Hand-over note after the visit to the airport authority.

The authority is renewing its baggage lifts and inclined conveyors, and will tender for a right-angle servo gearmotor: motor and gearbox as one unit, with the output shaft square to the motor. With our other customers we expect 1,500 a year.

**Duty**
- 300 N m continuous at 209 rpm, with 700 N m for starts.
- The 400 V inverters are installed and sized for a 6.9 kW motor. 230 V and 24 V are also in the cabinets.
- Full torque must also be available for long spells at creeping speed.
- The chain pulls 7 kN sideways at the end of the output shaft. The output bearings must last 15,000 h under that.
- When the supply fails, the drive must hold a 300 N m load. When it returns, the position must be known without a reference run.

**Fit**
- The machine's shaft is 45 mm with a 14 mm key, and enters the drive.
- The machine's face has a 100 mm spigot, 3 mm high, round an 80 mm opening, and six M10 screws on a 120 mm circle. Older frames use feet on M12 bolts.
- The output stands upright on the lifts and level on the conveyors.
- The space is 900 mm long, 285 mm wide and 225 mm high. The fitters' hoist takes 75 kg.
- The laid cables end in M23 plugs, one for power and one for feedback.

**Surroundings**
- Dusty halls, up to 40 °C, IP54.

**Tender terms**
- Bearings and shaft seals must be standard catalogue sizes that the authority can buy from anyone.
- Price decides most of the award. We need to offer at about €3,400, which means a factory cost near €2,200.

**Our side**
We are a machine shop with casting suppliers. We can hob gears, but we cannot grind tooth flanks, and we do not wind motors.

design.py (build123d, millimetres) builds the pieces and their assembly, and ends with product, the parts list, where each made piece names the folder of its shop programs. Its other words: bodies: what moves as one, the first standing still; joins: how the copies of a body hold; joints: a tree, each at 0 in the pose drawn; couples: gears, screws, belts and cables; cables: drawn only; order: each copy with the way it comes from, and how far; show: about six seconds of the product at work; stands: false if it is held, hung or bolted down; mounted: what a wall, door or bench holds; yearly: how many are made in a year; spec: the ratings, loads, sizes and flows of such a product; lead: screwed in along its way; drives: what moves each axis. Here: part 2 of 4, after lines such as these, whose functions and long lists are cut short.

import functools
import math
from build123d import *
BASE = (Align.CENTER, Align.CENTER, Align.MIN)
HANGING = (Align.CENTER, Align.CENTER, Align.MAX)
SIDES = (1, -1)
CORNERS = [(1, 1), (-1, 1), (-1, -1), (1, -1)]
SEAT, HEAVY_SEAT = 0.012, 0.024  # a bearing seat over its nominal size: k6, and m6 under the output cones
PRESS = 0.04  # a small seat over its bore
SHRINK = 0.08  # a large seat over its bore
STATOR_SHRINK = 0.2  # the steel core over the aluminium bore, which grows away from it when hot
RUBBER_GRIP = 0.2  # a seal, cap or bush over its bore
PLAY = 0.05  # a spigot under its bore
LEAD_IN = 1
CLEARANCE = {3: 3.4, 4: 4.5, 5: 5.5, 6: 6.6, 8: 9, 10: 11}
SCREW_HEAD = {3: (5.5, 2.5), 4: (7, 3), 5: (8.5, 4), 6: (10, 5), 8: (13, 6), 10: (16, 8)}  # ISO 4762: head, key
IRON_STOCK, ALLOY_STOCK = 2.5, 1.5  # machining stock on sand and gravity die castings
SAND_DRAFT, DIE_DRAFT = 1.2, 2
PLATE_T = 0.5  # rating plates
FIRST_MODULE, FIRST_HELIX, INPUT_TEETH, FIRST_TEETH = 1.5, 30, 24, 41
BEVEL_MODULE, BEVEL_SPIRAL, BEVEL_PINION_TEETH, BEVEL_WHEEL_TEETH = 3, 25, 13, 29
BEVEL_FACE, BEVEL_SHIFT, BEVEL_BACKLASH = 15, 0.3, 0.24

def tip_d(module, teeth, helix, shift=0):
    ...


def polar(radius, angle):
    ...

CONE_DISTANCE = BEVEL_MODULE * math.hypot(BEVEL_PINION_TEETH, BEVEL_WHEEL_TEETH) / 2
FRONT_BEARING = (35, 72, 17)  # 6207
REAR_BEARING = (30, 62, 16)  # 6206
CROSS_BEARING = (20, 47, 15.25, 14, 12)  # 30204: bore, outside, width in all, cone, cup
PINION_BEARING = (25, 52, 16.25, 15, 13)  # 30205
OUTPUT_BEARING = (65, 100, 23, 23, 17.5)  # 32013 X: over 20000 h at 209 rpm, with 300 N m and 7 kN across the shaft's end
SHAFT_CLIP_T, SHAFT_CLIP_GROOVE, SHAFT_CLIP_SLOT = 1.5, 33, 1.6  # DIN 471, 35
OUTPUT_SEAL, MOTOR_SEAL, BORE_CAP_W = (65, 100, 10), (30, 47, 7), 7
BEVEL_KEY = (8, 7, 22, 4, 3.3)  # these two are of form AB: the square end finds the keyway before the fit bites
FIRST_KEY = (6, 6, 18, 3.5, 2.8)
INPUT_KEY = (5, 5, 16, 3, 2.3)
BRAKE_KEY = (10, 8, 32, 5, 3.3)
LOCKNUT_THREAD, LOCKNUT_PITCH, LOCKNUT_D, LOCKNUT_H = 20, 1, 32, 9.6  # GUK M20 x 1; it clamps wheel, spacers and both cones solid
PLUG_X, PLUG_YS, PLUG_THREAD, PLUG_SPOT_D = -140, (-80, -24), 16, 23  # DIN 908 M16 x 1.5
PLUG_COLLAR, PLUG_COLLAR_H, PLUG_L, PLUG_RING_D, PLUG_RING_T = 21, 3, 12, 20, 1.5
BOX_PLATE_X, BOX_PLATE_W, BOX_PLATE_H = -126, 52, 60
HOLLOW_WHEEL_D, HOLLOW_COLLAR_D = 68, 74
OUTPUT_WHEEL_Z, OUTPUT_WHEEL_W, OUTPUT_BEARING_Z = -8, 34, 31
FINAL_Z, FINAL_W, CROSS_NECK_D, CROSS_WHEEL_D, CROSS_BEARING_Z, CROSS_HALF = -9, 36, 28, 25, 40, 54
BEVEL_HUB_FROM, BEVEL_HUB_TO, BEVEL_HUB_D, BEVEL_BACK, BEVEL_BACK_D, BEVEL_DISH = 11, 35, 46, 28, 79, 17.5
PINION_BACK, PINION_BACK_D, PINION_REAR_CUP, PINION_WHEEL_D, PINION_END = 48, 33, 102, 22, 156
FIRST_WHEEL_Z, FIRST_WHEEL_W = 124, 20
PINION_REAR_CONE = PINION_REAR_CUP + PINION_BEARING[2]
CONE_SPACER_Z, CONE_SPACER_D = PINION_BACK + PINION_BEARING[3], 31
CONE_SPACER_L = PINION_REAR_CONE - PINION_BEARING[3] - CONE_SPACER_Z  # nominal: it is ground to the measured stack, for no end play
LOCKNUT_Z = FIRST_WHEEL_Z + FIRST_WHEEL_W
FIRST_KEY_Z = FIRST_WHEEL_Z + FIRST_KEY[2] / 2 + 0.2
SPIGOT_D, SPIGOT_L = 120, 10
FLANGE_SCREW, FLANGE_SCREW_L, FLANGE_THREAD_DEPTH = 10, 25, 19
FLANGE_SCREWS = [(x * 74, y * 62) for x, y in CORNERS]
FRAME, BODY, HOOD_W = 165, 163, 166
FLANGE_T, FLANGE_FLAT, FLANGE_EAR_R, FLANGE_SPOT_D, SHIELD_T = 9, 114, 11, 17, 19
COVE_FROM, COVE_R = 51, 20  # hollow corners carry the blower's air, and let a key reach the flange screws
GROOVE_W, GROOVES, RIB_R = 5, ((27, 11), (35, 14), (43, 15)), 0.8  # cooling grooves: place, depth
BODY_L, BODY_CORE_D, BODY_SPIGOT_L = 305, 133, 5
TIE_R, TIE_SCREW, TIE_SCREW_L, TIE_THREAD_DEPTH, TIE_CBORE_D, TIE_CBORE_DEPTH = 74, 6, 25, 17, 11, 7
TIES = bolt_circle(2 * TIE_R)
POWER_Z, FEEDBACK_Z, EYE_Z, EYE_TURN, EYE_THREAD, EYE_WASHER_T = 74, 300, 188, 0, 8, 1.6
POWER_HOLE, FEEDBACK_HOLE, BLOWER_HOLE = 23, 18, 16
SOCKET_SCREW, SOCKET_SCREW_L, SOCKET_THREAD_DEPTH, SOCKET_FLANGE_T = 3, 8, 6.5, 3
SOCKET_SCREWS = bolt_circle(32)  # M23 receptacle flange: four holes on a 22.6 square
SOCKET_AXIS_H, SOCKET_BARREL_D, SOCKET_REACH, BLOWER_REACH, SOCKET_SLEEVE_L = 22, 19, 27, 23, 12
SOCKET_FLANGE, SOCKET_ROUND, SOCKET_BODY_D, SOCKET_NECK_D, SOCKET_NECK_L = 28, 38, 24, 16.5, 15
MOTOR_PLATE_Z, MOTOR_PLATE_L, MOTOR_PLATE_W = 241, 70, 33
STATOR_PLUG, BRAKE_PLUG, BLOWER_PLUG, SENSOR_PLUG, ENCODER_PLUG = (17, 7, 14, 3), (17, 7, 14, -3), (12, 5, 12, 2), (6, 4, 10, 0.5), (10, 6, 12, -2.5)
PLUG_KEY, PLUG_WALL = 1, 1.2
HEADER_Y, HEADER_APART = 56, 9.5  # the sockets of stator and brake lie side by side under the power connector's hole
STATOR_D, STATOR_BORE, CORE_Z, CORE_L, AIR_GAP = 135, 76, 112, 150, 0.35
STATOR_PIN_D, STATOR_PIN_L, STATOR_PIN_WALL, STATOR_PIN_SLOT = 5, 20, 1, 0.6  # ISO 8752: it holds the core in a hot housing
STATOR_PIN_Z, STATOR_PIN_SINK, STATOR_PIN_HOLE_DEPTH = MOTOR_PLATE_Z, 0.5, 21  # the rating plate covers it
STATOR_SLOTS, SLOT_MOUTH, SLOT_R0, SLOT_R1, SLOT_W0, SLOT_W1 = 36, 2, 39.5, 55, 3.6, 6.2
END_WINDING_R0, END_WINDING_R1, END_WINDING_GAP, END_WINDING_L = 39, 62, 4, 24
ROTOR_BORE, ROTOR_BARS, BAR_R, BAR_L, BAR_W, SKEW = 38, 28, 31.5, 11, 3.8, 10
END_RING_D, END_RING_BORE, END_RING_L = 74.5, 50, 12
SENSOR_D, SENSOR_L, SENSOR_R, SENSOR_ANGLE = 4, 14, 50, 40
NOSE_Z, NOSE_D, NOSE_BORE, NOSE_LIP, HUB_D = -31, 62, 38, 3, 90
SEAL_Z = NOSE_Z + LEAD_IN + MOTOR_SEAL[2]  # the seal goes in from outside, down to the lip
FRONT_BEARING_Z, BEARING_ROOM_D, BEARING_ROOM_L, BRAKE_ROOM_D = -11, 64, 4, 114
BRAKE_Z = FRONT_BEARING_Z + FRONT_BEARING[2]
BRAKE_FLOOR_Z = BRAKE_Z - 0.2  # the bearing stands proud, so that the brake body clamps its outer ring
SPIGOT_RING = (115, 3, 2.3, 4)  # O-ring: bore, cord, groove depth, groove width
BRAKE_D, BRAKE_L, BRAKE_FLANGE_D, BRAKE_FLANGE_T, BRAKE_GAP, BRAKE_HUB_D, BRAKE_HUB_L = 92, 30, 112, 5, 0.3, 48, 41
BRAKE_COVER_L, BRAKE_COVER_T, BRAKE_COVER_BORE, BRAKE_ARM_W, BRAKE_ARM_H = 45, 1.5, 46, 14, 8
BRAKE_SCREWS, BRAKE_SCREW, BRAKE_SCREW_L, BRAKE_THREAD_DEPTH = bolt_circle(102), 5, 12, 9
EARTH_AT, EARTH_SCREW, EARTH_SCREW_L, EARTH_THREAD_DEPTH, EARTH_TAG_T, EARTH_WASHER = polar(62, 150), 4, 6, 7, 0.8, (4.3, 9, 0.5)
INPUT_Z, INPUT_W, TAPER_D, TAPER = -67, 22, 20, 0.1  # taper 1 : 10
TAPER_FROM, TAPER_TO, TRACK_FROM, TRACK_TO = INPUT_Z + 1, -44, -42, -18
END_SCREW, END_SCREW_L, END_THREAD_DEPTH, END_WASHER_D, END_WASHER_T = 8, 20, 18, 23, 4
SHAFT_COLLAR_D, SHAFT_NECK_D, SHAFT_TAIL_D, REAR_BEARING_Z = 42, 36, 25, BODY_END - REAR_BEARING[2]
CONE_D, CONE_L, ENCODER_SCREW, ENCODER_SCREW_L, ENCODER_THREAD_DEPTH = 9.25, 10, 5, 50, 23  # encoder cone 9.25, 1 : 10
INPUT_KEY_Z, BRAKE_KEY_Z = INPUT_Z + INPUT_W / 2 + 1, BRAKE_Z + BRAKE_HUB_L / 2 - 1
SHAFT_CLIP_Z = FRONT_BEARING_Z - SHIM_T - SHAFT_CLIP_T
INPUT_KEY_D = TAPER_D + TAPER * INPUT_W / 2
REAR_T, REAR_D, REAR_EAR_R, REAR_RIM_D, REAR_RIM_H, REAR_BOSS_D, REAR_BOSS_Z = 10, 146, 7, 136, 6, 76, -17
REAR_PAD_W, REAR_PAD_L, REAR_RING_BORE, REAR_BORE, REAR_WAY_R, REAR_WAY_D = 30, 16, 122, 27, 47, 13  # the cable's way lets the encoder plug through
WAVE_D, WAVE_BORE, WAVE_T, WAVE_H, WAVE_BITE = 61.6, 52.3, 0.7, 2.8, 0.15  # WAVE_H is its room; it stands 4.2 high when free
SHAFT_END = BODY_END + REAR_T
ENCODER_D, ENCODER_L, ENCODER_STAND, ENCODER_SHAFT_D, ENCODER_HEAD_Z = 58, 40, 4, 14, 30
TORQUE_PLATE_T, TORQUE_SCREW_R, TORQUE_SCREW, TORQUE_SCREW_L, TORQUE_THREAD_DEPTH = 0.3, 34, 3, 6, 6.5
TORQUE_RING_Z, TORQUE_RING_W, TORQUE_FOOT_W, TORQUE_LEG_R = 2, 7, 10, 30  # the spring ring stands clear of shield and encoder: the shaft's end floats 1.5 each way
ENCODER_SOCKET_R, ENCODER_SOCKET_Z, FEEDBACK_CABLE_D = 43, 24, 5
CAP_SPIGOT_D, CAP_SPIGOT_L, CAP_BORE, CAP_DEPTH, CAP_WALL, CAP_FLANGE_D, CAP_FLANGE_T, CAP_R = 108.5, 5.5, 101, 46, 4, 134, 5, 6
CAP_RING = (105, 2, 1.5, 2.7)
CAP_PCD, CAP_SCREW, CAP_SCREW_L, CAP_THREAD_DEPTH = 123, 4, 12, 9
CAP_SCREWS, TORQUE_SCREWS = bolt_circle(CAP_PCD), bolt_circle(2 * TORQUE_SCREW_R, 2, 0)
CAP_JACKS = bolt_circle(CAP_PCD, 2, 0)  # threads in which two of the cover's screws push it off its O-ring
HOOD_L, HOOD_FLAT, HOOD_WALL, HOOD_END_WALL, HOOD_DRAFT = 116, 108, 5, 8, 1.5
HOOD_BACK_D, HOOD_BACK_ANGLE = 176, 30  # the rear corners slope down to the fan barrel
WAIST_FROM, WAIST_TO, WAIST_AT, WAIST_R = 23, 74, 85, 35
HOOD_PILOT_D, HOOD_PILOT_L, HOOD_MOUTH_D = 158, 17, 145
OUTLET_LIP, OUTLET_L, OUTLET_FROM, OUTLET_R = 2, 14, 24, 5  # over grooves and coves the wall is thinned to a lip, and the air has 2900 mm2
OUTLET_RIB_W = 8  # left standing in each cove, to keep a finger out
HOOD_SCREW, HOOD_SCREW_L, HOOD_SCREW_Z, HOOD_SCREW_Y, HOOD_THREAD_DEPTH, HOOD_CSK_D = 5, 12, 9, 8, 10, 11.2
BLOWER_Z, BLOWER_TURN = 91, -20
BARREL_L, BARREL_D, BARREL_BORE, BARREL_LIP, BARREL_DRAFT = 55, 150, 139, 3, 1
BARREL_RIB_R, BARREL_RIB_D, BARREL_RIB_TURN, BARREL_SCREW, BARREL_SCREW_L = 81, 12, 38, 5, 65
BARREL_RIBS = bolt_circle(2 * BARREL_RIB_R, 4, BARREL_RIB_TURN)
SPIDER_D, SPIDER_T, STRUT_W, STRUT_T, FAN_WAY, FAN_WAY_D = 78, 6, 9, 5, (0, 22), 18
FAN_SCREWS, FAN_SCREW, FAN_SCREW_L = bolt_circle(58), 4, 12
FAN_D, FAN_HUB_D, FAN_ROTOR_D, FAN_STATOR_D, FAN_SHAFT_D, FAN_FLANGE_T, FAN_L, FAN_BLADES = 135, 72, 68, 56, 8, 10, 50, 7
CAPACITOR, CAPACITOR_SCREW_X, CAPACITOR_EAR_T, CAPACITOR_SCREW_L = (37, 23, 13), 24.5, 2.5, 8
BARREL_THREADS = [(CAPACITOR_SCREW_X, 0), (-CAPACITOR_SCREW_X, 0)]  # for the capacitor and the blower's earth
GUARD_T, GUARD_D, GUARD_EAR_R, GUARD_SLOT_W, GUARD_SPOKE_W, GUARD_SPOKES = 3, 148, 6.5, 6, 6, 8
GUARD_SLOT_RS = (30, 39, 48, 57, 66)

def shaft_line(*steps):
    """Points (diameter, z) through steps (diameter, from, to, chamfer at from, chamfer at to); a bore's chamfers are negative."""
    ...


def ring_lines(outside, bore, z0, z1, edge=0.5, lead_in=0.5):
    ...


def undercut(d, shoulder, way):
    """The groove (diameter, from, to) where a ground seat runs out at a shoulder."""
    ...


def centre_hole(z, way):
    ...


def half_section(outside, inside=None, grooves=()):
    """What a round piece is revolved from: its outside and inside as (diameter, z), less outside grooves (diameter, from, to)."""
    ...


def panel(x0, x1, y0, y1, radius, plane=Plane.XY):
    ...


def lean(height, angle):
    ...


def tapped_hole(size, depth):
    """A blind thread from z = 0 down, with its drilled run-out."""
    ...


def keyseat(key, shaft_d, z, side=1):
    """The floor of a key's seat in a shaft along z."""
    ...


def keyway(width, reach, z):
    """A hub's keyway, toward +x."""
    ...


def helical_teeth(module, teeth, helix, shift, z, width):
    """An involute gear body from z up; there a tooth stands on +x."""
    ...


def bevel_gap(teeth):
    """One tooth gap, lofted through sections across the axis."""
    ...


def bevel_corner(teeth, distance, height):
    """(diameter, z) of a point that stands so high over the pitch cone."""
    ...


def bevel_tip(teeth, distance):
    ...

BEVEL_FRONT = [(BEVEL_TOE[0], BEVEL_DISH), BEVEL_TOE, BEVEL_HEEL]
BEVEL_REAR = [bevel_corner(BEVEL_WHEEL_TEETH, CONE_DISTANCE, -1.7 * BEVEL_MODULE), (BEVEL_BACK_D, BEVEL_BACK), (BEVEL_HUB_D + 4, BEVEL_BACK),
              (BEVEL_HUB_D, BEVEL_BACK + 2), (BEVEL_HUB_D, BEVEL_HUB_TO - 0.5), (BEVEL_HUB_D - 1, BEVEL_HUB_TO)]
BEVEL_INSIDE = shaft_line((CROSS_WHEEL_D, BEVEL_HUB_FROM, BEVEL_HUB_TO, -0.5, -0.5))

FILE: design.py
def make_bevel_wheel():  # the origin is the cones' apex
    with BuildPart() as wheel:
        revolve(half_section(BEVEL_FRONT + BEVEL_REAR), Axis.Z)
        with PolarLocations(0, BEVEL_WHEEL_TEETH):
            add(bevel_gap(BEVEL_WHEEL_TEETH), mode=Mode.SUBTRACT)
        with Locations((0, 0, BEVEL_HUB_FROM)):
            Cylinder(BEVEL_HUB_D / 2, BEVEL_DISH - BEVEL_HUB_FROM, align=BASE)
        revolve(half_section(BEVEL_INSIDE), Axis.Z, mode=Mode.SUBTRACT)
        extrude(keyway(BEVEL_KEY[0], CROSS_WHEEL_D / 2 + BEVEL_KEY[4], 0), BEVEL_HUB_TO, mode=Mode.SUBTRACT)
    return wheel.part


PINION_SEAT_D = PINION_BEARING[0] + SEAT
PINION_HEAD = [bevel_corner(BEVEL_PINION_TEETH, CONE_DISTANCE - BEVEL_FACE, -BEVEL_MODULE), bevel_tip(BEVEL_PINION_TEETH, CONE_DISTANCE - BEVEL_FACE),
               bevel_tip(BEVEL_PINION_TEETH, CONE_DISTANCE), bevel_corner(BEVEL_PINION_TEETH, CONE_DISTANCE, -BEVEL_MODULE), (PINION_BACK_D, PINION_BACK)]
PINION_HEAD[0] = (PINION_HEAD[0][0], PINION_HEAD[1][1])  # the toe is faced square
PINION_OUTSIDE = PINION_HEAD + shaft_line((PINION_SEAT_D, PINION_BACK, PINION_REAR_CONE - 0.5, 0, 0.5),
                                          (PINION_WHEEL_D + PRESS / 2, PINION_REAR_CONE - 0.5, LOCKNUT_Z - 1, 0, 0.5),
                                          (LOCKNUT_THREAD, LOCKNUT_Z - 1, PINION_END, 0, LEAD_IN))
PINION_SHAFT_GROOVES = [undercut(PINION_BEARING[0], PINION_BACK, 1), (LOCKNUT_THREAD - 1.6 * LOCKNUT_PITCH, LOCKNUT_Z - 1, LOCKNUT_Z + 1)]


def make_bevel_pinion_shaft():  # the origin is the cones' apex
    with BuildPart() as shaft:
        revolve(half_section(PINION_OUTSIDE, centre_hole(PINION_HEAD[0][1], 1) + centre_hole(PINION_END, -1), PINION_SHAFT_GROOVES), Axis.Z)
        with PolarLocations(0, BEVEL_PINION_TEETH):
            add(bevel_gap(BEVEL_PINION_TEETH), mode=Mode.SUBTRACT)
        extrude(keyseat(FIRST_KEY, PINION_WHEEL_D, FIRST_KEY_Z), FIRST_KEY[1], mode=Mode.SUBTRACT)
    return shaft.part


FIRST_WHEEL_LINES = ring_lines(tip_d(FIRST_MODULE, FIRST_TEETH, FIRST_HELIX), PINION_WHEEL_D, 0, FIRST_WHEEL_W, 0)


def make_first_wheel():
    with BuildPart() as wheel:
        add(helical_teeth(FIRST_MODULE, FIRST_TEETH, -FIRST_HELIX, 0, 0, FIRST_WHEEL_W))
        revolve(half_section(FIRST_WHEEL_LINES[1]), Axis.Z, mode=Mode.SUBTRACT)
        extrude(keyway(FIRST_KEY[0], PINION_WHEEL_D / 2 + FIRST_KEY[4], 0), FIRST_WHEEL_W, mode=Mode.SUBTRACT)
    return wheel.part


def taper_d(z):
    return TAPER_D + TAPER * (z - INPUT_Z)


INPUT_OUTSIDE = shaft_line((tip_d(FIRST_MODULE, INPUT_TEETH, FIRST_HELIX), 0, INPUT_W, 0, 0))
INPUT_INSIDE = [(TAPER_D, 0), (taper_d(INPUT_Z + INPUT_W - 0.5), INPUT_W - 0.5), (taper_d(INPUT_Z + INPUT_W) + 1, INPUT_W)]


def make_input_pinion():
    with BuildPart() as pinion:
        add(helical_teeth(FIRST_MODULE, INPUT_TEETH, FIRST_HELIX, 0, 0, INPUT_W))
        revolve(half_section(INPUT_INSIDE), Axis.Z, mode=Mode.SUBTRACT)
        extrude(keyway(INPUT_KEY[0], INPUT_KEY_D / 2 + INPUT_KEY[4], 0), INPUT_W, mode=Mode.SUBTRACT)
    return pinion.part


OUTPUT_SPACER_LINES = ring_lines(HOLLOW_COLLAR_D, OUTPUT_BEARING[0] + 0.2, 0, OUTPUT_WHEEL_Z + OUTPUT_BEARING_Z)
BEVEL_SPACER_LINES = ring_lines(CROSS_NECK_D + 2, CROSS_BEARING[0] + 0.2, 0, CROSS_BEARING_Z - BEVEL_HUB_TO)
FIRST_SPACER_LINES = ring_lines(PINION_BACK_D - 1, PINION_WHEEL_D + 0.2, 0, FIRST_WHEEL_Z - PINION_REAR_CONE)
CONE_SPACER_LINES = ring_lines(CONE_SPACER_D, PINION_BEARING[0] + 0.2, 0, CONE_SPACER_L)


def make_output_spacer():
    with BuildPart() as spacer:
        revolve(half_section(*OUTPUT_SPACER_LINES), Axis.Z)
    return spacer.part


def make_bevel_spacer():
    with BuildPart() as spacer:
        revolve(half_section(*BEVEL_SPACER_LINES), Axis.Z)
    return spacer.part


def make_first_spacer():
    with BuildPart() as spacer:
        revolve(half_section(*FIRST_SPACER_LINES), Axis.Z)
    return spacer.part


def make_cone_spacer():
    with BuildPart() as spacer:
        revolve(half_section(*CONE_SPACER_LINES), Axis.Z)
    return spacer.part


# ================================================================ motor
MOTOR_TAPER = [(taper_d(TAPER_FROM) - 1, TAPER_FROM), (taper_d(TAPER_FROM + 0.5) + SEAT, TAPER_FROM + 0.5), (taper_d(TAPER_TO) + SEAT, TAPER_TO)]
MOTOR_SHAFT_OUTSIDE = MOTOR_TAPER + [(MOTOR_SEAL[0] - 3, TAPER_TO), (MOTOR_SEAL[0], TRACK_FROM + 2), (MOTOR_SEAL[0], TRACK_TO)] + shaft_line(
    (FRONT_BEARING[0] + SEAT, TRACK_TO, BRAKE_Z + BRAKE_HUB_L, LEAD_IN, 0),
    (SHAFT_COLLAR_D, BRAKE_Z + BRAKE_HUB_L, CORE_Z, 0.5, 0.5),
    (ROTOR_BORE + PRESS, CORE_Z, CORE_Z + CORE_L, 0, 0.5),
    (SHAFT_NECK_D, CORE_Z + CORE_L, REAR_BEARING_Z, 0, 0.5),
    (REAR_BEARING[0] + SEAT, REAR_BEARING_Z, REAR_BEARING_Z + REAR_BEARING[2], 0, LEAD_IN),
    (SHAFT_TAIL_D, REAR_BEARING_Z + REAR_BEARING[2], SHAFT_END, 0, 0.5))
MOTOR_SHAFT_GROOVES = [(SHAFT_CLIP_GROOVE, SHAFT_CLIP_Z, SHAFT_CLIP_Z + SHAFT_CLIP_SLOT), undercut(FRONT_BEARING[0], BRAKE_Z + BRAKE_HUB_L, -1),
                       undercut(ROTOR_BORE, CORE_Z, 1), undercut(REAR_BEARING[0], REAR_BEARING_Z, 1)]
ENCODER_CONE = [(CONE_D - TAPER * (CONE_L + 1), SHAFT_END - CONE_L - 1), (CONE_D, SHAFT_END)]


def make_motor_shaft():
    with BuildPart() as shaft:
        revolve(half_section(MOTOR_SHAFT_OUTSIDE, None, MOTOR_SHAFT_GROOVES), Axis.Z)
        extrude(keyseat(INPUT_KEY, INPUT_KEY_D, INPUT_KEY_Z), INPUT_KEY[1], mode=Mode.SUBTRACT)
        extrude(keyseat(BRAKE_KEY, FRONT_BEARING[0], BRAKE_KEY_Z), BRAKE_KEY[1], mode=Mode.SUBTRACT)
        with Locations(Location((0, 0, TAPER_FROM), (180, 0, 0))):
            add(tapped_hole(END_SCREW, END_THREAD_DEPTH), mode=Mode.SUBTRACT)
        with Locations((0, 0, SHAFT_END)):
            add(tapped_hole(ENCODER_SCREW, ENCODER_THREAD_DEPTH), mode=Mode.SUBTRACT)
        revolve(half_section(ENCODER_CONE), Axis.Z, mode=Mode.SUBTRACT)
    return shaft.part


def coves():
    """The four hollow corners."""
    with BuildSketch(mode=Mode.PRIVATE) as corners:
        with Locations(*[(x * (COVE_FROM + BODY / 4), y * (COVE_FROM + BODY / 4)) for x, y in CORNERS]):
            RectangleRounded(BODY / 2, BODY / 2, COVE_R)
    return corners.sketch


@functools.cache
def body_section():
    """The extruded profile: a square with hollow corners and six grooves in each side."""
    with BuildSketch(mode=Mode.PRIVATE) as section:
        Rectangle(BODY, BODY)
        add(coves(), mode=Mode.SUBTRACT)
        for place, depth in GROOVES:
            with PolarLocations(BODY / 2, 4), Locations((0, place), (0, -place)):
                SlotOverall(2 * depth, GROOVE_W, mode=Mode.SUBTRACT)
        fillet([v for v in section.vertices() if max(abs(v.X), abs(v.Y)) > BODY / 2 - 0.01], RIB_R)
        Circle(BODY_CORE_D / 2, mode=Mode.SUBTRACT)
    return section.sketch


def on_top(z, height, turn=0):
    """A place on top of the motor; its x lies along the motor, its y points away from the viewer."""
    return Plane((0, height, z), x_dir=(0, 0, -1), z_dir=(0, 1, 0)).location * Rot(0, 0, turn)


BODY_FRONT_BORE = shaft_line((STATOR_D, 0, BODY_SPIGOT_L + 1, -0.5, 0))
BODY_REAR_BORE = shaft_line((STATOR_D, CORE_Z - SHIELD_T, BODY_L, 0, -LEAD_IN))


@functools.cache
def make_motor_housing():
    land = (BODY - BODY_CORE_D) / 2 + 2
    with BuildPart() as housing:
        extrude(body_section(), BODY_L)
        for bore in (BODY_FRONT_BORE, BODY_REAR_BORE):
            revolve(half_section(bore), Axis.Z, mode=Mode.SUBTRACT)
        with Locations(Rot(180, 0, 0), Pos(0, 0, BODY_L)), Locations(*TIES):
            add(tapped_hole(TIE_SCREW, TIE_THREAD_DEPTH), mode=Mode.SUBTRACT)
        for z, hole in ((POWER_Z, POWER_HOLE), (FEEDBACK_Z, FEEDBACK_HOLE)):
            with Locations(on_top(z - SHIELD_T, BODY / 2)):
                Cylinder(hole / 2, land, align=HANGING, mode=Mode.SUBTRACT)
                with Locations(*SOCKET_SCREWS):
                    add(tapped_hole(SOCKET_SCREW, SOCKET_THREAD_DEPTH), mode=Mode.SUBTRACT)
        with Locations(on_top(EYE_Z - SHIELD_T, BODY / 2)):
            Cylinder(EYE_THREAD / 2, land, align=HANGING, mode=Mode.SUBTRACT)
        with Locations(on_top(STATOR_PIN_Z - SHIELD_T, BODY / 2)):
            Hole(STATOR_PIN_D / 2, land)
    return housing.part


def octagon(size, flat):
    return [p for x, y in CORNERS for p in [(x * size / 2, y * flat / 2), (x * flat / 2, y * size / 2)][::x * y]]


def front_shield_flange(stock):
    """Flange and the body behind it, with draft from the flange face."""
    ear_x, ear_y = FLANGE_SCREWS[0]
    with BuildPart(mode=Mode.PRIVATE) as flange:
        with BuildSketch(Plane.XY.offset(-stock)) as outline:
            Polygon(*octagon(FRAME + 2 * lean(stock, DIE_DRAFT), FLANGE_FLAT + 2 * lean(stock, DIE_DRAFT / 2)), align=None)
            RectangleRounded(2 * (ear_x + FLANGE_EAR_R + lean(stock, DIE_DRAFT)), 2 * (ear_y + FLANGE_EAR_R + lean(stock, DIE_DRAFT)), FLANGE_EAR_R + lean(stock, DIE_DRAFT))
        extrude(amount=FLANGE_T + 1 + stock, taper=DIE_DRAFT)
        fillet(flange.edges().group_by(Axis.Z)[-1], 2)
        with BuildSketch(Plane.XY.offset(FLANGE_T - 2)) as neck:
            Rectangle(BODY + 1, BODY + 1)
            add(coves(), mode=Mode.SUBTRACT)
            fillet([v for v in neck.vertices() if max(abs(v.X), abs(v.Y)) > BODY / 2], 2)
        extrude(amount=SHIELD_T - FLANGE_T + 2 + stock, taper=DIE_DRAFT)
    return flange.part


FRONT_NOSE = [(NOSE_D, NOSE_Z), (NOSE_D + 2, NOSE_Z + 10), (HUB_D, NOSE_Z + 15), (HUB_D + 2, -SPIGOT_L)]
FRONT_SPIGOT = shaft_line((SPIGOT_D - PLAY, -SPIGOT_L, 0, LEAD_IN, 0))
FRONT_REGISTER = shaft_line((STATOR_D - PLAY, SHIELD_T, SHIELD_T + BODY_SPIGOT_L, 0, 0.5))
FRONT_GROOVE = (SPIGOT_D - 2 * SPIGOT_RING[2], -(SPIGOT_L + SPIGOT_RING[3]) / 2, (SPIGOT_RING[3] - SPIGOT_L) / 2)
SEAL_SEAT = shaft_line((MOTOR_SEAL[1], NOSE_Z, SEAL_Z, -0.5, 0))
FRONT_INSIDE = shaft_line((NOSE_BORE, SEAL_Z, SEAL_Z + NOSE_LIP, 0, 0),
                          (MOTOR_SEAL[1], SEAL_Z + NOSE_LIP, FRONT_BEARING_Z - BEARING_ROOM_L, 0, 0),
                          (BEARING_ROOM_D, FRONT_BEARING_Z - BEARING_ROOM_L, FRONT_BEARING_Z, 0, 0),
                          (FRONT_BEARING[1], FRONT_BEARING_Z, BRAKE_FLOOR_Z, 0, -0.5),
                          (BRAKE_ROOM_D, BRAKE_FLOOR_Z, SHIELD_T + BODY_SPIGOT_L, 0, -0.5))


@functools.cache
def make_front_shield():
    with BuildPart() as shield:
        add(front_shield_flange(0))
        revolve(half_section(FRONT_NOSE + FRONT_SPIGOT, None, [FRONT_GROOVE]), Axis.Z)
        revolve(half_section(FRONT_REGISTER), Axis.Z)
        revolve(half_section(SEAL_SEAT + FRONT_INSIDE), Axis.Z, mode=Mode.SUBTRACT)
        with Locations(*[(x, y, FLANGE_T) for x, y in FLANGE_SCREWS]):
            Cylinder(FLANGE_SPOT_D / 2, SHIELD_T, align=BASE, mode=Mode.SUBTRACT)
            Hole(CLEARANCE[FLANGE_SCREW] / 2)
        with Locations(Rot(180, 0, 0)), Locations(*TIES):
            CounterBoreHole(CLEARANCE[TIE_SCREW] / 2, TIE_CBORE_D / 2, TIE_CBORE_DEPTH)
        with Locations((0, 0, BRAKE_FLOOR_Z)), Locations(*BRAKE_SCREWS):
            add(tapped_hole(BRAKE_SCREW, BRAKE_THREAD_DEPTH), mode=Mode.SUBTRACT)
        with Locations((*EARTH_AT, SHIELD_T + BODY_SPIGOT_L)):
            add(tapped_hole(EARTH_SCREW, EARTH_THREAD_DEPTH), mode=Mode.SUBTRACT)
    return shield.part


def rear_shield_plate(stock):
    """Disc with four ears for the screws and four pads that centre the hood."""
    grow = lean(stock, DIE_DRAFT)
    with BuildPart(mode=Mode.PRIVATE) as plate:
        with BuildSketch(Plane.XY.offset(-stock)) as outline:
            Circle(REAR_D / 2 + grow)
            with PolarLocations(TIE_R - REAR_EAR_R, 4, 45):
                SlotOverall(4 * REAR_EAR_R + 2 * grow, 2 * (REAR_EAR_R + grow))
        extrude(amount=REAR_T + 1 + stock, taper=DIE_DRAFT)
        with BuildSketch(Plane.XY.offset(-stock)):
            with PolarLocations(HOOD_PILOT_D / 2 + ALLOY_STOCK + grow, 4):
                Rectangle(REAR_PAD_L + 2 * grow, REAR_PAD_W + 2 * grow, align=(Align.MAX, Align.CENTER))
        extrude(amount=REAR_T + REAR_RIM_H + 2 * stock, taper=DIE_DRAFT)
        with Locations((0, 0, REAR_T)):
            Cone(REAR_RIM_D / 2, REAR_RIM_D / 2 - lean(REAR_RIM_H + stock, 2 * DIE_DRAFT), REAR_RIM_H + stock, align=BASE)
    return plate.part


REAR_BOSS = [(REAR_BOSS_D - 2, REAR_BOSS_Z), (REAR_BOSS_D, -2), (REAR_BOSS_D + 4, 0)]
REAR_REGISTER = shaft_line((STATOR_D - PLAY, -BODY_SPIGOT_L, 0, 0.5, 0))
REAR_REGISTER_INSIDE = [(REAR_RING_BORE, -BODY_SPIGOT_L), (REAR_RING_BORE - 3, 0)]
REAR_BEARING_BORE = shaft_line((REAR_BEARING[1], REAR_BOSS_Z, WAVE_H, -LEAD_IN, 0))
REAR_RECESS = shaft_line((REAR_BORE, WAVE_H, REAR_T, 0, 0), (CAP_SPIGOT_D, REAR_T, REAR_T + REAR_RIM_H, 0, -LEAD_IN))
HOOD_SCREW_PLACES = [Plane((x * HOOD_PILOT_D / 2, y * HOOD_SCREW_Y, HOOD_SCREW_Z), z_dir=(x, 0, 0)).location for x, y in CORNERS]


@functools.cache
def make_rear_shield():
    with BuildPart() as shield:
        add(rear_shield_plate(0))
        with BuildSketch():  # the pads are milled to the hood's pilot
            with PolarLocations(HOOD_PILOT_D / 2, 4):
                Rectangle(REAR_PAD_L / 2, REAR_PAD_W + 2)
            Circle((HOOD_PILOT_D - 2 * PLAY) / 2, mode=Mode.SUBTRACT)
        extrude(amount=REAR_T + REAR_RIM_H, mode=Mode.SUBTRACT)
        revolve(half_section(REAR_BOSS), Axis.Z)
        revolve(half_section(REAR_REGISTER, REAR_REGISTER_INSIDE), Axis.Z)
        revolve(half_section(REAR_BEARING_BORE + REAR_RECESS), Axis.Z, mode=Mode.SUBTRACT)
        with Locations(*[(x, y, REAR_T) for x, y in TIES]):
            Cylinder(TIE_CBORE_D / 2, REAR_RIM_H, align=BASE, mode=Mode.SUBTRACT)
            Hole(CLEARANCE[TIE_SCREW] / 2)
        with Locations((0, REAR_WAY_R)):
            Hole(REAR_WAY_D / 2)
        with Locations((0, 0, REAR_T)), Locations(*TORQUE_SCREWS):
            add(tapped_hole(TORQUE_SCREW, TORQUE_THREAD_DEPTH), mode=Mode.SUBTRACT)
        with Locations((0, 0, REAR_T + REAR_RIM_H)), Locations(*CAP_SCREWS):
            add(tapped_hole(CAP_SCREW, CAP_THREAD_DEPTH), mode=Mode.SUBTRACT)
        with Locations(*HOOD_SCREW_PLACES):
            add(tapped_hole(HOOD_SCREW, HOOD_THREAD_DEPTH), mode=Mode.SUBTRACT)
    return shield.part


CAP_SPIGOT = shaft_line((CAP_SPIGOT_D - PLAY, -CAP_SPIGOT_L, 0, 0.5, 0))
CAP_GROOVE = (CAP_SPIGOT_D - 2 * CAP_RING[2], -(CAP_SPIGOT_L + CAP_RING[3]) / 2 + 0.2, (CAP_RING[3] - CAP_SPIGOT_L) / 2 + 0.2)


def encoder_cup(stock):
    """The cover's cup and flange, with draft from the flange's face."""
    with BuildPart(mode=Mode.PRIVATE) as cup:
        Cone(CAP_BORE / 2 + CAP_WALL, CAP_BORE / 2 + CAP_WALL - lean(CAP_DEPTH + CAP_WALL, DIE_DRAFT), CAP_DEPTH + CAP_WALL, align=BASE)
        fillet(cup.edges().group_by(Axis.Z)[-1], CAP_R + CAP_WALL)
        with Locations((0, 0, -stock)):
            Cone(CAP_FLANGE_D / 2 + lean(stock, DIE_DRAFT), CAP_FLANGE_D / 2 - lean(CAP_FLANGE_T + 1, DIE_DRAFT), CAP_FLANGE_T + 1 + stock, align=BASE)
        fillet(cup.edges().filter_by(GeomType.CIRCLE).filter_by_position(Axis.Z, CAP_FLANGE_T, CAP_FLANGE_T + 2), 1.5)
    return cup.part


def encoder_room(stock):
    with BuildPart(mode=Mode.PRIVATE) as room:
        with Locations((0, 0, -CAP_SPIGOT_L - stock)):
            Cone(CAP_BORE / 2 + lean(stock, DIE_DRAFT), CAP_BORE / 2 - lean(CAP_DEPTH + CAP_SPIGOT_L, DIE_DRAFT), CAP_DEPTH + CAP_SPIGOT_L + stock, align=BASE)
        fillet(room.edges().group_by(Axis.Z)[-1], CAP_R)
    return room.part


def make_encoder_cover():
    with BuildPart() as cover:
        add(encoder_cup(0))
        revolve(half_section(CAP_SPIGOT, None, [CAP_GROOVE]), Axis.Z)
        add(encoder_room(0), mode=Mode.SUBTRACT)
        with Locations((0, 0, CAP_FLANGE_T)), Locations(*CAP_SCREWS):
            Cylinder(SCREW_HEAD[CAP_SCREW][0] / 2 + 0.5, CAP_WALL, align=BASE, mode=Mode.SUBTRACT)
            Hole(CLEARANCE[CAP_SCREW] / 2)
        with Locations(*CAP_JACKS):
            Hole(CAP_SCREW / 2)
    return cover.part


# ================================================================ blower
def hood_sizes(wall):
    """Half the octagon's height, half a flat, and half its width at the end of a drafted side, so far inside the hood's skin."""
    half, flat = HOOD_W / 2 - wall, HOOD_FLAT / 2 - lean(wall, 22.5)
    return half, flat, half - lean(flat, HOOD_DRAFT)


def hood_outlets():
    """The middle lines of the reliefs that open the wall over the grooves and the coves, two at each corner."""
    half, flat, side = hood_sizes(OUTLET_LIP + OUTLET_R)
    top, flank = Vector(flat, half), Vector(side, flat)
    rib, step = (top + flank) / 2, (flank - top).normalized() * (OUTLET_RIB_W / 2 + OUTLET_R)
    lines = [(Vector(OUTLET_FROM, half), top, rib - step), (rib + step, flank, Vector(half - lean(OUTLET_FROM, HOOD_DRAFT), OUTLET_FROM))]
    return [[(x * p.X, y * p.Y) for p in line][::-x * y] for x, y in CORNERS for line in lines]


def hood_body(wall, z0, z1):
    """The hood's outside, or with a wall the room in it: an octagon with hollow corners at its waist. It parts at y = 0."""
    half, flat, side = hood_sizes(wall)
    with BuildPart(mode=Mode.PRIVATE) as waist:
        with Locations(*[(x * WAIST_AT, y * WAIST_AT, 0) for x, y in CORNERS]):
            Cylinder(WAIST_R + wall, HOOD_L, align=BASE)
        slope = lean(HOOD_W / 2 - WAIST_AT + WAIST_R, 2 * DIE_DRAFT)
        with BuildSketch(Plane.YZ):
            for y in SIDES:
                Polygon(*[(y * (WAIST_AT - WAIST_R - 2 * HOOD_WALL), WAIST_FROM - wall + slope), (y * WAIST_AT, WAIST_FROM - wall), (y * WAIST_AT, WAIST_TO + wall),
                          (y * (WAIST_AT - WAIST_R - 2 * HOOD_WALL), WAIST_TO + wall - slope)][::y], align=None)
        extrude(amount=FRAME, both=True, mode=Mode.INTERSECT)
    with BuildPart(mode=Mode.PRIVATE) as body:
        with BuildSketch(Plane.XY.offset(z0)) as outline:
            Polygon((half, 0), (side, flat), (flat, half), (-flat, half), (-side, flat), (-half, 0), (-side, -flat), (-flat, -half), (flat, -half), (side, -flat), align=None)
            fillet([v for v in outline.vertices() if abs(v.Y) > 1], 3)
        extrude(amount=z1 - z0)
        add(waist.part, mode=Mode.SUBTRACT)
    return body.part


HOOD_SCREW_X = HOOD_W / 2 - lean(HOOD_SCREW_Y, HOOD_DRAFT) - 0.2  # where the countersunk heads lie
HOOD_BACK = [(HOOD_BACK_D + 30, HOOD_L - lean(15, HOOD_BACK_ANGLE)), (HOOD_BACK_D, HOOD_L)]
HOOD_SCREW_HEADS = [place * Pos(0, 0, HOOD_SCREW_X - HOOD_PILOT_D / 2) for place in HOOD_SCREW_PLACES]


@functools.cache
def make_hood():
    with BuildPart() as hood:
        add(hood_body(0, 0, HOOD_L))
        add(hood_body(HOOD_WALL, -1, HOOD_L - HOOD_END_WALL), mode=Mode.SUBTRACT)
        revolve(half_section([(HOOD_BACK[0][0], 0)] + HOOD_BACK), Axis.Z, mode=Mode.INTERSECT)
        Cylinder(HOOD_PILOT_D / 2, HOOD_PILOT_L, align=BASE, mode=Mode.SUBTRACT)
        for line in hood_outlets():
            with BuildSketch():
                Polygon(*line, align=None)
                offset(amount=OUTLET_R)
            extrude(amount=OUTLET_L, mode=Mode.SUBTRACT)
        revolve(half_section(shaft_line((HOOD_MOUTH_D, HOOD_L - HOOD_END_WALL - 1, HOOD_L, 0, -0.5))), Axis.Z, mode=Mode.SUBTRACT)
        with Locations(*[(x, y, HOOD_L) for x, y in BARREL_RIBS]):
            Hole(BARREL_SCREW / 2, HOOD_END_WALL + 1)
        with Locations(*HOOD_SCREW_HEADS):
            CounterSinkHole(CLEARANCE[HOOD_SCREW] / 2, HOOD_CSK_D / 2, 2 * HOOD_WALL, 90)
        with Locations(on_top(BLOWER_Z, HOOD_W / 2, BLOWER_TURN)):
            Hole(BLOWER_HOLE / 2, HOOD_WALL + 1)
            with Locations(*SOCKET_SCREWS):
                Hole(SOCKET_SCREW / 2, HOOD_WALL + 1)
    return hood.part


def barrel_casting(stock):
    """Barrel, screw ribs and the spider for the fan motor, with draft from the spider's back."""
    z0, grow = -BARREL_LIP - stock, lean(stock, BARREL_DRAFT)
    height = BARREL_L + stock - z0
    slope = lean(height, BARREL_DRAFT)
    with BuildPart(mode=Mode.PRIVATE) as barrel:
        with Locations((0, 0, z0)):
            Cone(BARREL_D / 2 + grow, BARREL_D / 2 + grow - slope, height, align=BASE)
        with BuildSketch(Plane.XY.offset(z0)):
            with PolarLocations(BARREL_RIB_R - BARREL_RIB_D / 2, 4, BARREL_RIB_TURN):
                SlotCenterToCenter(BARREL_RIB_D, BARREL_RIB_D + 2 * grow)
        extrude(amount=height, taper=BARREL_DRAFT)
        with Locations((0, 0, z0)):
            Cone(BARREL_BORE / 2 - grow, BARREL_BORE / 2 - grow + slope, height, align=BASE, mode=Mode.SUBTRACT)
        with BuildSketch(Plane.XY.offset(z0)):
            for turn in (0, 90):
                Rectangle(BARREL_BORE + 4, STRUT_W, rotation=BARREL_RIB_TURN + turn)
        extrude(amount=STRUT_T + stock, taper=DIE_DRAFT)
        with Locations((0, 0, z0)):
            Cone(SPIDER_D / 2, SPIDER_D / 2 - lean(SPIDER_T + 2 * stock, DIE_DRAFT), SPIDER_T + 2 * stock, align=BASE)
    return barrel.part


BARREL_PILOT = shaft_line((HOOD_MOUTH_D - 2 * PLAY, -BARREL_LIP, 0, 0.5, 0))


@functools.cache
def make_fan_barrel():
    with BuildPart() as barrel:
        add(barrel_casting(0))
        revolve(half_section([(2 * BARREL_D, -BARREL_LIP), (2 * BARREL_D, 0)], BARREL_PILOT), Axis.Z, mode=Mode.SUBTRACT)
        with Locations(*BARREL_RIBS):
            Hole(CLEARANCE[BARREL_SCREW] / 2)
        with Locations(*FAN_SCREWS):
            Hole(CLEARANCE[FAN_SCREW] / 2)
        with Locations(FAN_WAY):
            Hole(FAN_WAY_D / 2)
        with Locations(*BARREL_THREADS):
            Hole(FAN_SCREW / 2)
    return barrel.part


def make_fan_guard():
    with BuildPart() as guard:
        with BuildSketch() as outline:
            Circle(GUARD_D / 2)
            with PolarLocations(BARREL_RIB_R - GUARD_EAR_R, 4, BARREL_RIB_TURN):
                SlotCenterToCenter(2 * GUARD_EAR_R, 2 * GUARD_EAR_R)
            for radius in GUARD_SLOT_RS:  # ISO 13857: slots of 6 mm, with the blades 10 mm or more behind them
                spare = math.degrees((GUARD_SPOKE_W + GUARD_SLOT_W) / 2 / radius)
                for turn in range(0, 360, 360 // GUARD_SPOKES):
                    with BuildLine(mode=Mode.PRIVATE) as middle:
                        CenterArc((0, 0), radius, BARREL_RIB_TURN + turn + spare, 360 / GUARD_SPOKES - 2 * spare)
                    SlotArc(middle.edge(), GUARD_SLOT_W, mode=Mode.SUBTRACT)
            with Locations(*BARREL_RIBS):
                Circle(CLEARANCE[BARREL_SCREW] / 2, mode=Mode.SUBTRACT)
        extrude(amount=GUARD_T)
    return guard.part


def make_motor_rating_plate():
    with BuildPart() as plate:
        extrude(panel(-MOTOR_PLATE_L / 2, MOTOR_PLATE_L / 2, -MOTOR_PLATE_W / 2, MOTOR_PLATE_W / 2, 2), PLATE_T)
    return plate.part

def make_gearbox_rating_plate():
    with BuildPart() as plate:
        extrude(panel(-BOX_PLATE_W / 2, BOX_PLATE_W / 2, -BOX_PLATE_H / 2, BOX_PLATE_H / 2, 2), PLATE_T)
    return plate.part


# ================================================================ bought: motor set, brake, encoder, fan
def plug_outline(plug, grip=0):
    """A plug's section, with its key."""
    width, thick, _, key_x = plug
    with BuildSketch(mode=Mode.PRIVATE) as outline:
        RectangleRounded(width + grip, thick + grip, PLUG_WALL)
        with Locations((key_x, thick / 2)):
            Rectangle(2 * PLUG_KEY, 2 * PLUG_KEY)
    return outline.sketch


def plug_socket(plug):
    """The socket for a plug, as a block and the room in it; its mouth lies on z = 0 and looks along +z."""
    width, thick, length, _ = plug
    with BuildPart(mode=Mode.PRIVATE) as block:
        extrude(panel(-width / 2 - PLUG_WALL, width / 2 + PLUG_WALL, -thick / 2 - PLUG_WALL, thick / 2 + PLUG_KEY + PLUG_WALL, PLUG_WALL), -length)
    with BuildPart(mode=Mode.PRIVATE) as room:
        extrude(plug_outline(plug), -length / 2)
    return block.part, room.part


def make_plug(plug):
    with BuildPart() as body:
        extrude(plug_outline(plug, PRESS), plug[2] / 2, both=True)
    return body.part


STATOR_SOCKET = on_top(POWER_Z + HEADER_APART / 2 - CORE_Z, HEADER_Y, 90)
BRAKE_SOCKET = on_top(POWER_Z - HEADER_APART / 2 - BRAKE_Z, HEADER_Y, -90)
SENSOR_SOCKET = Pos(0, 0, SENSOR_L + SENSOR_PLUG[2])
ENCODER_SOCKET = Location((0, ENCODER_SOCKET_R, ENCODER_SOCKET_Z), (180, 0, 0))
FAN_SOCKET = Location((*FAN_WAY, -SPIDER_T - 1), (0, 180, 0))


def stator_slots(z):
    with BuildSketch(Plane.XY.offset(z), mode=Mode.PRIVATE) as slots:
        with PolarLocations(0, STATOR_SLOTS):
            Polygon((SLOT_R0, -SLOT_W0 / 2), (SLOT_R1, -SLOT_W1 / 2), (SLOT_R1, SLOT_W1 / 2), (SLOT_R0, SLOT_W0 / 2), align=None)
    return slots.sketch


def make_stator_core():
    with BuildPart() as core:
        with BuildSketch():
            Circle((STATOR_D + STATOR_SHRINK) / 2)
            Circle(STATOR_BORE / 2, mode=Mode.SUBTRACT)
            with PolarLocations(STATOR_BORE / 2, STATOR_SLOTS):
                Rectangle(2 * (SLOT_R0 + 0.5) - STATOR_BORE, SLOT_MOUTH, mode=Mode.SUBTRACT)
        extrude(amount=CORE_L)
        extrude(stator_slots(0), CORE_L, mode=Mode.SUBTRACT)
        with Locations(on_top(STATOR_PIN_Z - CORE_Z, BODY / 2)):  # drilled through the housing's hole once the core is in
            Hole(STATOR_PIN_D / 2, STATOR_PIN_HOLE_DEPTH)
    return core.part


def make_stator_winding():
    reach, (block, room) = END_WINDING_GAP + END_WINDING_L, plug_socket(STATOR_PLUG)
    with BuildPart() as winding:
        extrude(stator_slots(-reach / 2), CORE_L + reach)
        for z in (-reach, CORE_L + END_WINDING_GAP):
            revolve(panel(END_WINDING_R0, END_WINDING_R1, z, z + END_WINDING_L, 8, Plane.XZ), Axis.Z)
        with Locations((*polar(SENSOR_R, SENSOR_ANGLE), CORE_L + reach)):
            Hole(SENSOR_D / 2, SENSOR_L - 2)
        with Locations(STATOR_SOCKET):  # laced to the end winding
            add(block)
            add(room, mode=Mode.SUBTRACT)
    return winding.part


def make_temperature_sensor():
    block, room = plug_socket(SENSOR_PLUG)
    with BuildPart() as sensor:
        Cylinder(SENSOR_D / 2, SENSOR_L, align=BASE)
        with Locations(SENSOR_SOCKET):
            add(block)
            add(room, mode=Mode.SUBTRACT)
    return sensor.part


@functools.cache
def rotor_bars():
    with BuildSketch(mode=Mode.PRIVATE) as bar:
        with Locations((BAR_R, 0)):
            Ellipse(BAR_L / 2, BAR_W / 2)
    skewed = Solid.extrude_linear_with_rotation(bar.sketch.face(), (0, 0, 0), (0, 0, CORE_L), SKEW)
    return [skewed.rotate(Axis.Z, 360 * k / ROTOR_BARS) for k in range(ROTOR_BARS)]


def make_rotor_core():
    with BuildPart() as core:
        Cylinder(STATOR_BORE / 2 - AIR_GAP, CORE_L, align=BASE)
        Hole(ROTOR_BORE / 2)
        add(rotor_bars(), mode=Mode.SUBTRACT)
    return core.part


def make_rotor_cage():
    with BuildPart() as cage:
        for z in (-END_RING_L, CORE_L):
            revolve(half_section(*ring_lines(END_RING_D, END_RING_BORE, z, z + END_RING_L, 0, 0)), Axis.Z)
        add(rotor_bars())
    return cage.part


def make_brake_body():
    with BuildPart() as body:
        revolve(half_section(shaft_line((BRAKE_FLANGE_D, 0, BRAKE_FLANGE_T, 0.5, 0.5), (BRAKE_D, BRAKE_FLANGE_T, BRAKE_L, 0, 0.5)),
                             shaft_line((BEARING_ROOM_D, 0, 1, 0, 0), (BRAKE_HUB_D + 1, 1, BRAKE_L, 0, 0))), Axis.Z)
        revolve(half_section(*ring_lines(BRAKE_D - 12, BRAKE_HUB_D + 18, BRAKE_L - 2, BRAKE_L, 0, 0)), Axis.Z, mode=Mode.SUBTRACT)  # the coil lies between the two poles
        with Locations(*BRAKE_SCREWS):
            Hole(CLEARANCE[BRAKE_SCREW] / 2)
    return body.part


def make_brake_armature():  # hub, ring spring and armature
    face = BRAKE_L + BRAKE_GAP
    with BuildPart() as armature:
        revolve(half_section(shaft_line((BRAKE_HUB_D - 3, 0, 2, 0, 0), (BRAKE_HUB_D, 2, face, 0, 0), (BRAKE_D - 2 * BRAKE_COVER_T - 2, face, face + 5, 0, 0), (BRAKE_D - 22, face + 5, face + 6, 0, 0), (BRAKE_D - 12, face + 6, BRAKE_HUB_L, 0, 0.5)),
                             shaft_line((FRONT_BEARING[0] + SEAT, 0, BRAKE_HUB_L, -0.5, -0.5))), Axis.Z)
        extrude(keyway(BRAKE_KEY[0], FRONT_BEARING[0] / 2 + BRAKE_KEY[4], 0), BRAKE_HUB_L, mode=Mode.SUBTRACT)
    return armature.part


def make_brake_cover():  # it keeps the leads off the armature, and carries their socket
    (block, room), floor = plug_socket(BRAKE_PLUG), BRAKE_COVER_L - BRAKE_COVER_T
    with BuildPart() as cover:
        revolve(half_section(shaft_line((BRAKE_D, BRAKE_L, BRAKE_COVER_L, 0, 1)),
                             shaft_line((BRAKE_D - 2 * BRAKE_COVER_T, BRAKE_L, floor, 0, 0), (BRAKE_COVER_BORE, floor, BRAKE_COVER_L, 0, 0))), Axis.Z)
        with BuildSketch(Plane.XY.offset(BRAKE_COVER_L)):
            with Locations((0, HEADER_Y - BRAKE_PLUG[2] - BRAKE_ARM_H / 4)):
                RectangleRounded(BRAKE_ARM_W, BRAKE_ARM_H, 1)
        extrude(amount=BRAKE_SOCKET.position.Z - BRAKE_COVER_L)
        with Locations(BRAKE_SOCKET):
            add(block)
            add(room, mode=Mode.SUBTRACT)
    return cover.part


def make_encoder_body():
    block, room = plug_socket(ENCODER_PLUG)
    with BuildPart() as body:
        revolve(half_section(*ring_lines(ENCODER_D, ENCODER_SHAFT_D + 0.1, ENCODER_STAND, ENCODER_L, 1, 0)), Axis.Z)
        with Locations(*[(0, side * (ENCODER_D - TORQUE_RING_W) / 2, ENCODER_STAND) for side in SIDES]):  # the spring ring is riveted to these two pads
            Cylinder(TORQUE_RING_W / 2 - 1.5, ENCODER_STAND - TORQUE_RING_Z - TORQUE_PLATE_T, align=HANGING)
        extrude(panel(-ENCODER_PLUG[0] / 2, ENCODER_PLUG[0] / 2, ENCODER_D / 2 - 3, ENCODER_SOCKET_R, 1, Plane.XY.offset(ENCODER_SOCKET_Z)), ENCODER_PLUG[2])
        with Locations(ENCODER_SOCKET):
            add(block)
            add(room, mode=Mode.SUBTRACT)
    return body.part


def make_encoder_torque_plate():  # stiff against turning and soft along the shaft
    with BuildPart() as plate:
        with BuildSketch(Plane.XY.offset(TORQUE_RING_Z)):
            Circle(ENCODER_D / 2)
            Rectangle(2 * TORQUE_LEG_R, TORQUE_FOOT_W)
            Circle(ENCODER_D / 2 - TORQUE_RING_W, mode=Mode.SUBTRACT)
        extrude(amount=TORQUE_PLATE_T)
        with PolarLocations(TORQUE_LEG_R, 2):
            Box(TORQUE_PLATE_T, TORQUE_FOOT_W, TORQUE_RING_Z, align=(Align.MAX, Align.CENTER, Align.MIN))
        with BuildSketch():
            SlotCenterToCenter(2 * TORQUE_SCREW_R, TORQUE_FOOT_W)
            Rectangle(2 * TORQUE_LEG_R, 2 * TORQUE_FOOT_W, mode=Mode.SUBTRACT)
            with Locations(*TORQUE_SCREWS):
                Circle(CLEARANCE[TORQUE_SCREW] / 2, mode=Mode.SUBTRACT)
        extrude(amount=TORQUE_PLATE_T)
    return plate.part


def make_encoder_shaft():
    with BuildPart() as shaft:
        revolve(half_section([(CONE_D - TAPER * CONE_L, -CONE_L), (CONE_D + TAPER * 2, 2), (ENCODER_SHAFT_D, 2), (ENCODER_SHAFT_D, ENCODER_L - 1)],
                             shaft_line((CLEARANCE[ENCODER_SCREW], -CONE_L, ENCODER_HEAD_Z, 0, 0), (SCREW_HEAD[ENCODER_SCREW][0] + 1, ENCODER_HEAD_Z, ENCODER_L - 1, 0, 0))), Axis.Z)
    return shaft.part


def make_fan_stator():
    block, room = plug_socket(BLOWER_PLUG)
    with BuildPart() as stator:
        revolve(half_section(shaft_line((FAN_HUB_D, 0, FAN_FLANGE_T, 0.5, 0.5), (FAN_STATOR_D, FAN_FLANGE_T, FAN_L - 8, 0, 2)),
                             [(0, 0), (0, FAN_FLANGE_T), (FAN_SHAFT_D + 0.1, FAN_FLANGE_T), (FAN_SHAFT_D + 0.1, FAN_L - 8)]), Axis.Z)
        with Locations(*FAN_SCREWS):
            Cylinder(FAN_SCREW / 2, FAN_FLANGE_T - 2, align=BASE, mode=Mode.SUBTRACT)
        with Locations(FAN_SOCKET):
            add(block)
            add(room, mode=Mode.SUBTRACT)
    return stator.part


def make_fan_rotor():
    rim = FAN_FLANGE_T + 1
    with BuildPart() as rotor:
        revolve(half_section(shaft_line((FAN_HUB_D, rim, rim + 4, 0, 0), (FAN_ROTOR_D + SHRINK, rim + 4, FAN_L, 0, 4)),
                             [(FAN_STATOR_D + 1, rim), (FAN_STATOR_D + 1, FAN_L - 4), (FAN_SHAFT_D, FAN_L - 4), (FAN_SHAFT_D, rim), (0, rim), (0, FAN_L)]), Axis.Z)
    return rotor.part


def make_fan_impeller():
    with BuildSketch(Plane.XY.offset(FAN_FLANGE_T + 8), mode=Mode.PRIVATE) as blade:
        Polygon(polar(FAN_HUB_D / 2 - 1, -2), polar(FAN_D / 2, -1.5), polar(FAN_D / 2, 1.5), polar(FAN_HUB_D / 2 - 1, 2), align=None)
    with BuildPart() as impeller:
        revolve(half_section(*ring_lines(FAN_HUB_D, FAN_ROTOR_D, FAN_FLANGE_T + 5, FAN_L - 4, 0)), Axis.Z)
        with PolarLocations(0, FAN_BLADES):
            add(Solid.extrude_linear_with_rotation(blade.sketch.face(), (0, 0, FAN_FLANGE_T + 8), (0, 0, FAN_L / 2), 42))
    return impeller.part


def make_fan_capacitor():
    with BuildPart() as capacitor:
        Box(*CAPACITOR, align=BASE)
        fillet(capacitor.edges().filter_by(Axis.Y), 1)
        extrude(panel(0, CAPACITOR_SCREW_X + 5, -6, 6, 4), CAPACITOR_EAR_T)
        with Locations((CAPACITOR_SCREW_X, 0)):
            Hole(4.3 / 2)
    return capacitor.part


# ================================================================ bought: connectors and fittings
def make_connector(hole, reach, round_base, thread, pins, pin_d):
    """An angled receptacle with its flange, key and pins; it looks along +y."""
    with BuildPart(mode=Mode.PRIVATE) as mouth:
        outside = shaft_line((SOCKET_NECK_D, -reach, SOCKET_NECK_L - reach, 0, 0), (SOCKET_BARREL_D, SOCKET_NECK_L - reach, 0, 0.5, 0), (thread, 0, SOCKET_SLEEVE_L, 0, 0.7))
        revolve(half_section(outside, [(0, -reach), (0, 2), (thread - 4, 2), (thread - 4, SOCKET_SLEEVE_L)], [(thread - 2, 2, 3.5)]), Axis.Z)
        with PolarLocations(thread / 2 - 5, pins, 90 + 180 / pins):
            Cylinder(pin_d / 2, SOCKET_SLEEVE_L - 3, align=BASE)
        with Locations((0, thread / 2 - 2.3)):
            Box(2, 1.6, SOCKET_SLEEVE_L - 1, align=BASE)
    with BuildPart() as connector:
        with Locations((0, 0, SOCKET_FLANGE_T)):
            Cone(SOCKET_BODY_D / 2, SOCKET_BARREL_D / 2 + 1, SOCKET_AXIS_H + SOCKET_BARREL_D / 2 - 2, align=BASE)
        fillet(connector.edges().group_by(Axis.Z)[-1], 7)
        with BuildSketch():
            if round_base:
                Circle(SOCKET_ROUND / 2)
            else:
                RectangleRounded(SOCKET_FLANGE, SOCKET_FLANGE, 2.5)
            with Locations(*SOCKET_SCREWS):
                Circle(CLEARANCE[SOCKET_SCREW] / 2, mode=Mode.SUBTRACT)
        extrude(amount=SOCKET_FLANGE_T)
        Cylinder(hole / 2 - 0.2, 2, align=HANGING)
        with Locations(Location((0, reach, SOCKET_AXIS_H), (-90, 0, 0))):
            add(mouth.part)
    return connector.part


def make_eye_bolt(size, length):  # DIN 580, M8 and M10
    scale = size / 8
    with BuildPart() as bolt:
        revolve(half_section(shaft_line((size, -length, 0, 0.7, 0), (20 * scale, 0, 2.7 * scale, 0, 0)) + [(4.5 * scale, 6 * scale)]), Axis.Z)
        with Locations(Location((0, 0, 18 * scale), (90, 0, 0))):
            Torus(14 * scale, 4 * scale)
    return bolt.part


def make_oil_plug():  # DIN 908
    with BuildPart() as plug:
        revolve(half_section(shaft_line((PLUG_THREAD, -PLUG_L, 0, 1, 0), (PLUG_COLLAR, 0, PLUG_COLLAR_H, 0, 0.5))), Axis.Z)
        with BuildSketch(Plane.XY.offset(PLUG_COLLAR_H)):
            RegularPolygon(4, 6, major_radius=False)
        extrude(amount=-7.5, mode=Mode.SUBTRACT)
    return plug.part


def make_breather():
    with BuildPart() as breather:
        revolve(half_section(shaft_line((PLUG_THREAD, -PLUG_L, 0, 1, 0), (PLUG_COLLAR, 0, 2, 0, 0.5), (10, 2, 8, 0, 0), (14, 8, 10.5, 0, 1)), [(4, -PLUG_L), (4, 8.5), (0, 8.5), (0, 10.5)]), Axis.Z)
        with BuildSketch(Plane.XY.offset(2)):
            RegularPolygon(8.5, 6, major_radius=False)
            Circle(2, mode=Mode.SUBTRACT)
        extrude(amount=5)
    return breather.part


def make_cable_bush():
    with BuildPart() as bush:
        revolve(half_section(*ring_lines(REAR_WAY_D + RUBBER_GRIP, FEEDBACK_CABLE_D, 0, REAR_T)), Axis.Z)
    return bush.part


def make_earth_tag():
    with BuildPart() as tag:
        with BuildSketch():
            Circle(4)
            Rectangle(8, 4, align=(Align.MIN, Align.CENTER))
            Circle(4.3 / 2, mode=Mode.SUBTRACT)
        extrude(amount=EARTH_TAG_T)
        with Locations(Location((6, 0, 2.4), (0, 90, 0))):
            Cylinder(2.2, 8, align=BASE)
    return tag.part


# ================================================================ bought: bearings, seals, rings, keys and screws
def make_ball_outer_ring(bore, outside, width):
    ball, middle = 0.29 * (outside - bore), (outside + bore) / 4
    with BuildPart() as ring:
        revolve(half_section(shaft_line((outside, 0, width, 0.8, 0.8)), shaft_line((2 * middle + 0.7 * ball, 0, width, 0, 0))), Axis.Z)
        with Locations((0, 0, width / 2)):
            Torus(middle, ball / 2 + 0.04, mode=Mode.SUBTRACT)
    return ring.part


def make_ball_inner_ring(bore, outside, width):
    """With its balls and cage."""
    ball, middle = 0.29 * (outside - bore), (outside + bore) / 4
    with BuildPart() as ring:
        revolve(half_section(shaft_line((2 * middle - 0.7 * ball, 0, width, 0, 0)), shaft_line((bore, 0, width, -0.8, -0.8))), Axis.Z)
        revolve(half_section(*ring_lines(2 * middle + 0.3 * ball, 2 * middle - 0.3 * ball, width / 2 - 1, width / 2 + 1, 0, 0)), Axis.Z)
        with Locations((0, 0, width / 2)), PolarLocations(middle, int(3.7 * middle / ball)):
            Sphere(ball / 2)
    return ring.part


def cup_race(bore, outside, z):
    """The diameter of a taper roller bearing's outer raceway, z from the cup's back."""
    return outside - 0.41 * (outside - bore) + 2 * lean(z, 14)


def make_taper_cup(bore, outside, width, cone, cup):
    with BuildPart() as ring:
        revolve(half_section(shaft_line((outside, 0, cup, 0.8, 0.3)), [(cup_race(bore, outside, z) + 0.08, z) for z in (0, cup)]), Axis.Z)
    return ring.part


def make_taper_cone(bore, outside, width, cone, cup):
    """With its rollers."""
    roller, low, high = 0.23 * (outside - bore), width - 0.86 * cone, width - 0.2 * cone
    race = [cup_race(bore, outside, z) - 4 * roller / 2.05 for z in (low, high)]
    with BuildPart() as ring:
        revolve(half_section([(race[0] + 2, width - cone), (race[0] + 2, low), (race[0], low), (race[1], high), (race[1] + 3, high), (race[1] + 3, width)],
                             shaft_line((bore, width - cone, width, -0.3, -0.8))), Axis.Z)
        middle = (low + high) / 2
        with PolarLocations(0, max(16, int(2.7 * race[0] / roller))), Locations(Location((cup_race(bore, outside, middle) / 2 - roller / 2 / math.cos(math.radians(14)), 0, middle), (0, 14, 0))):
            Cylinder(roller / 2, high - low - 1)
    return ring.part
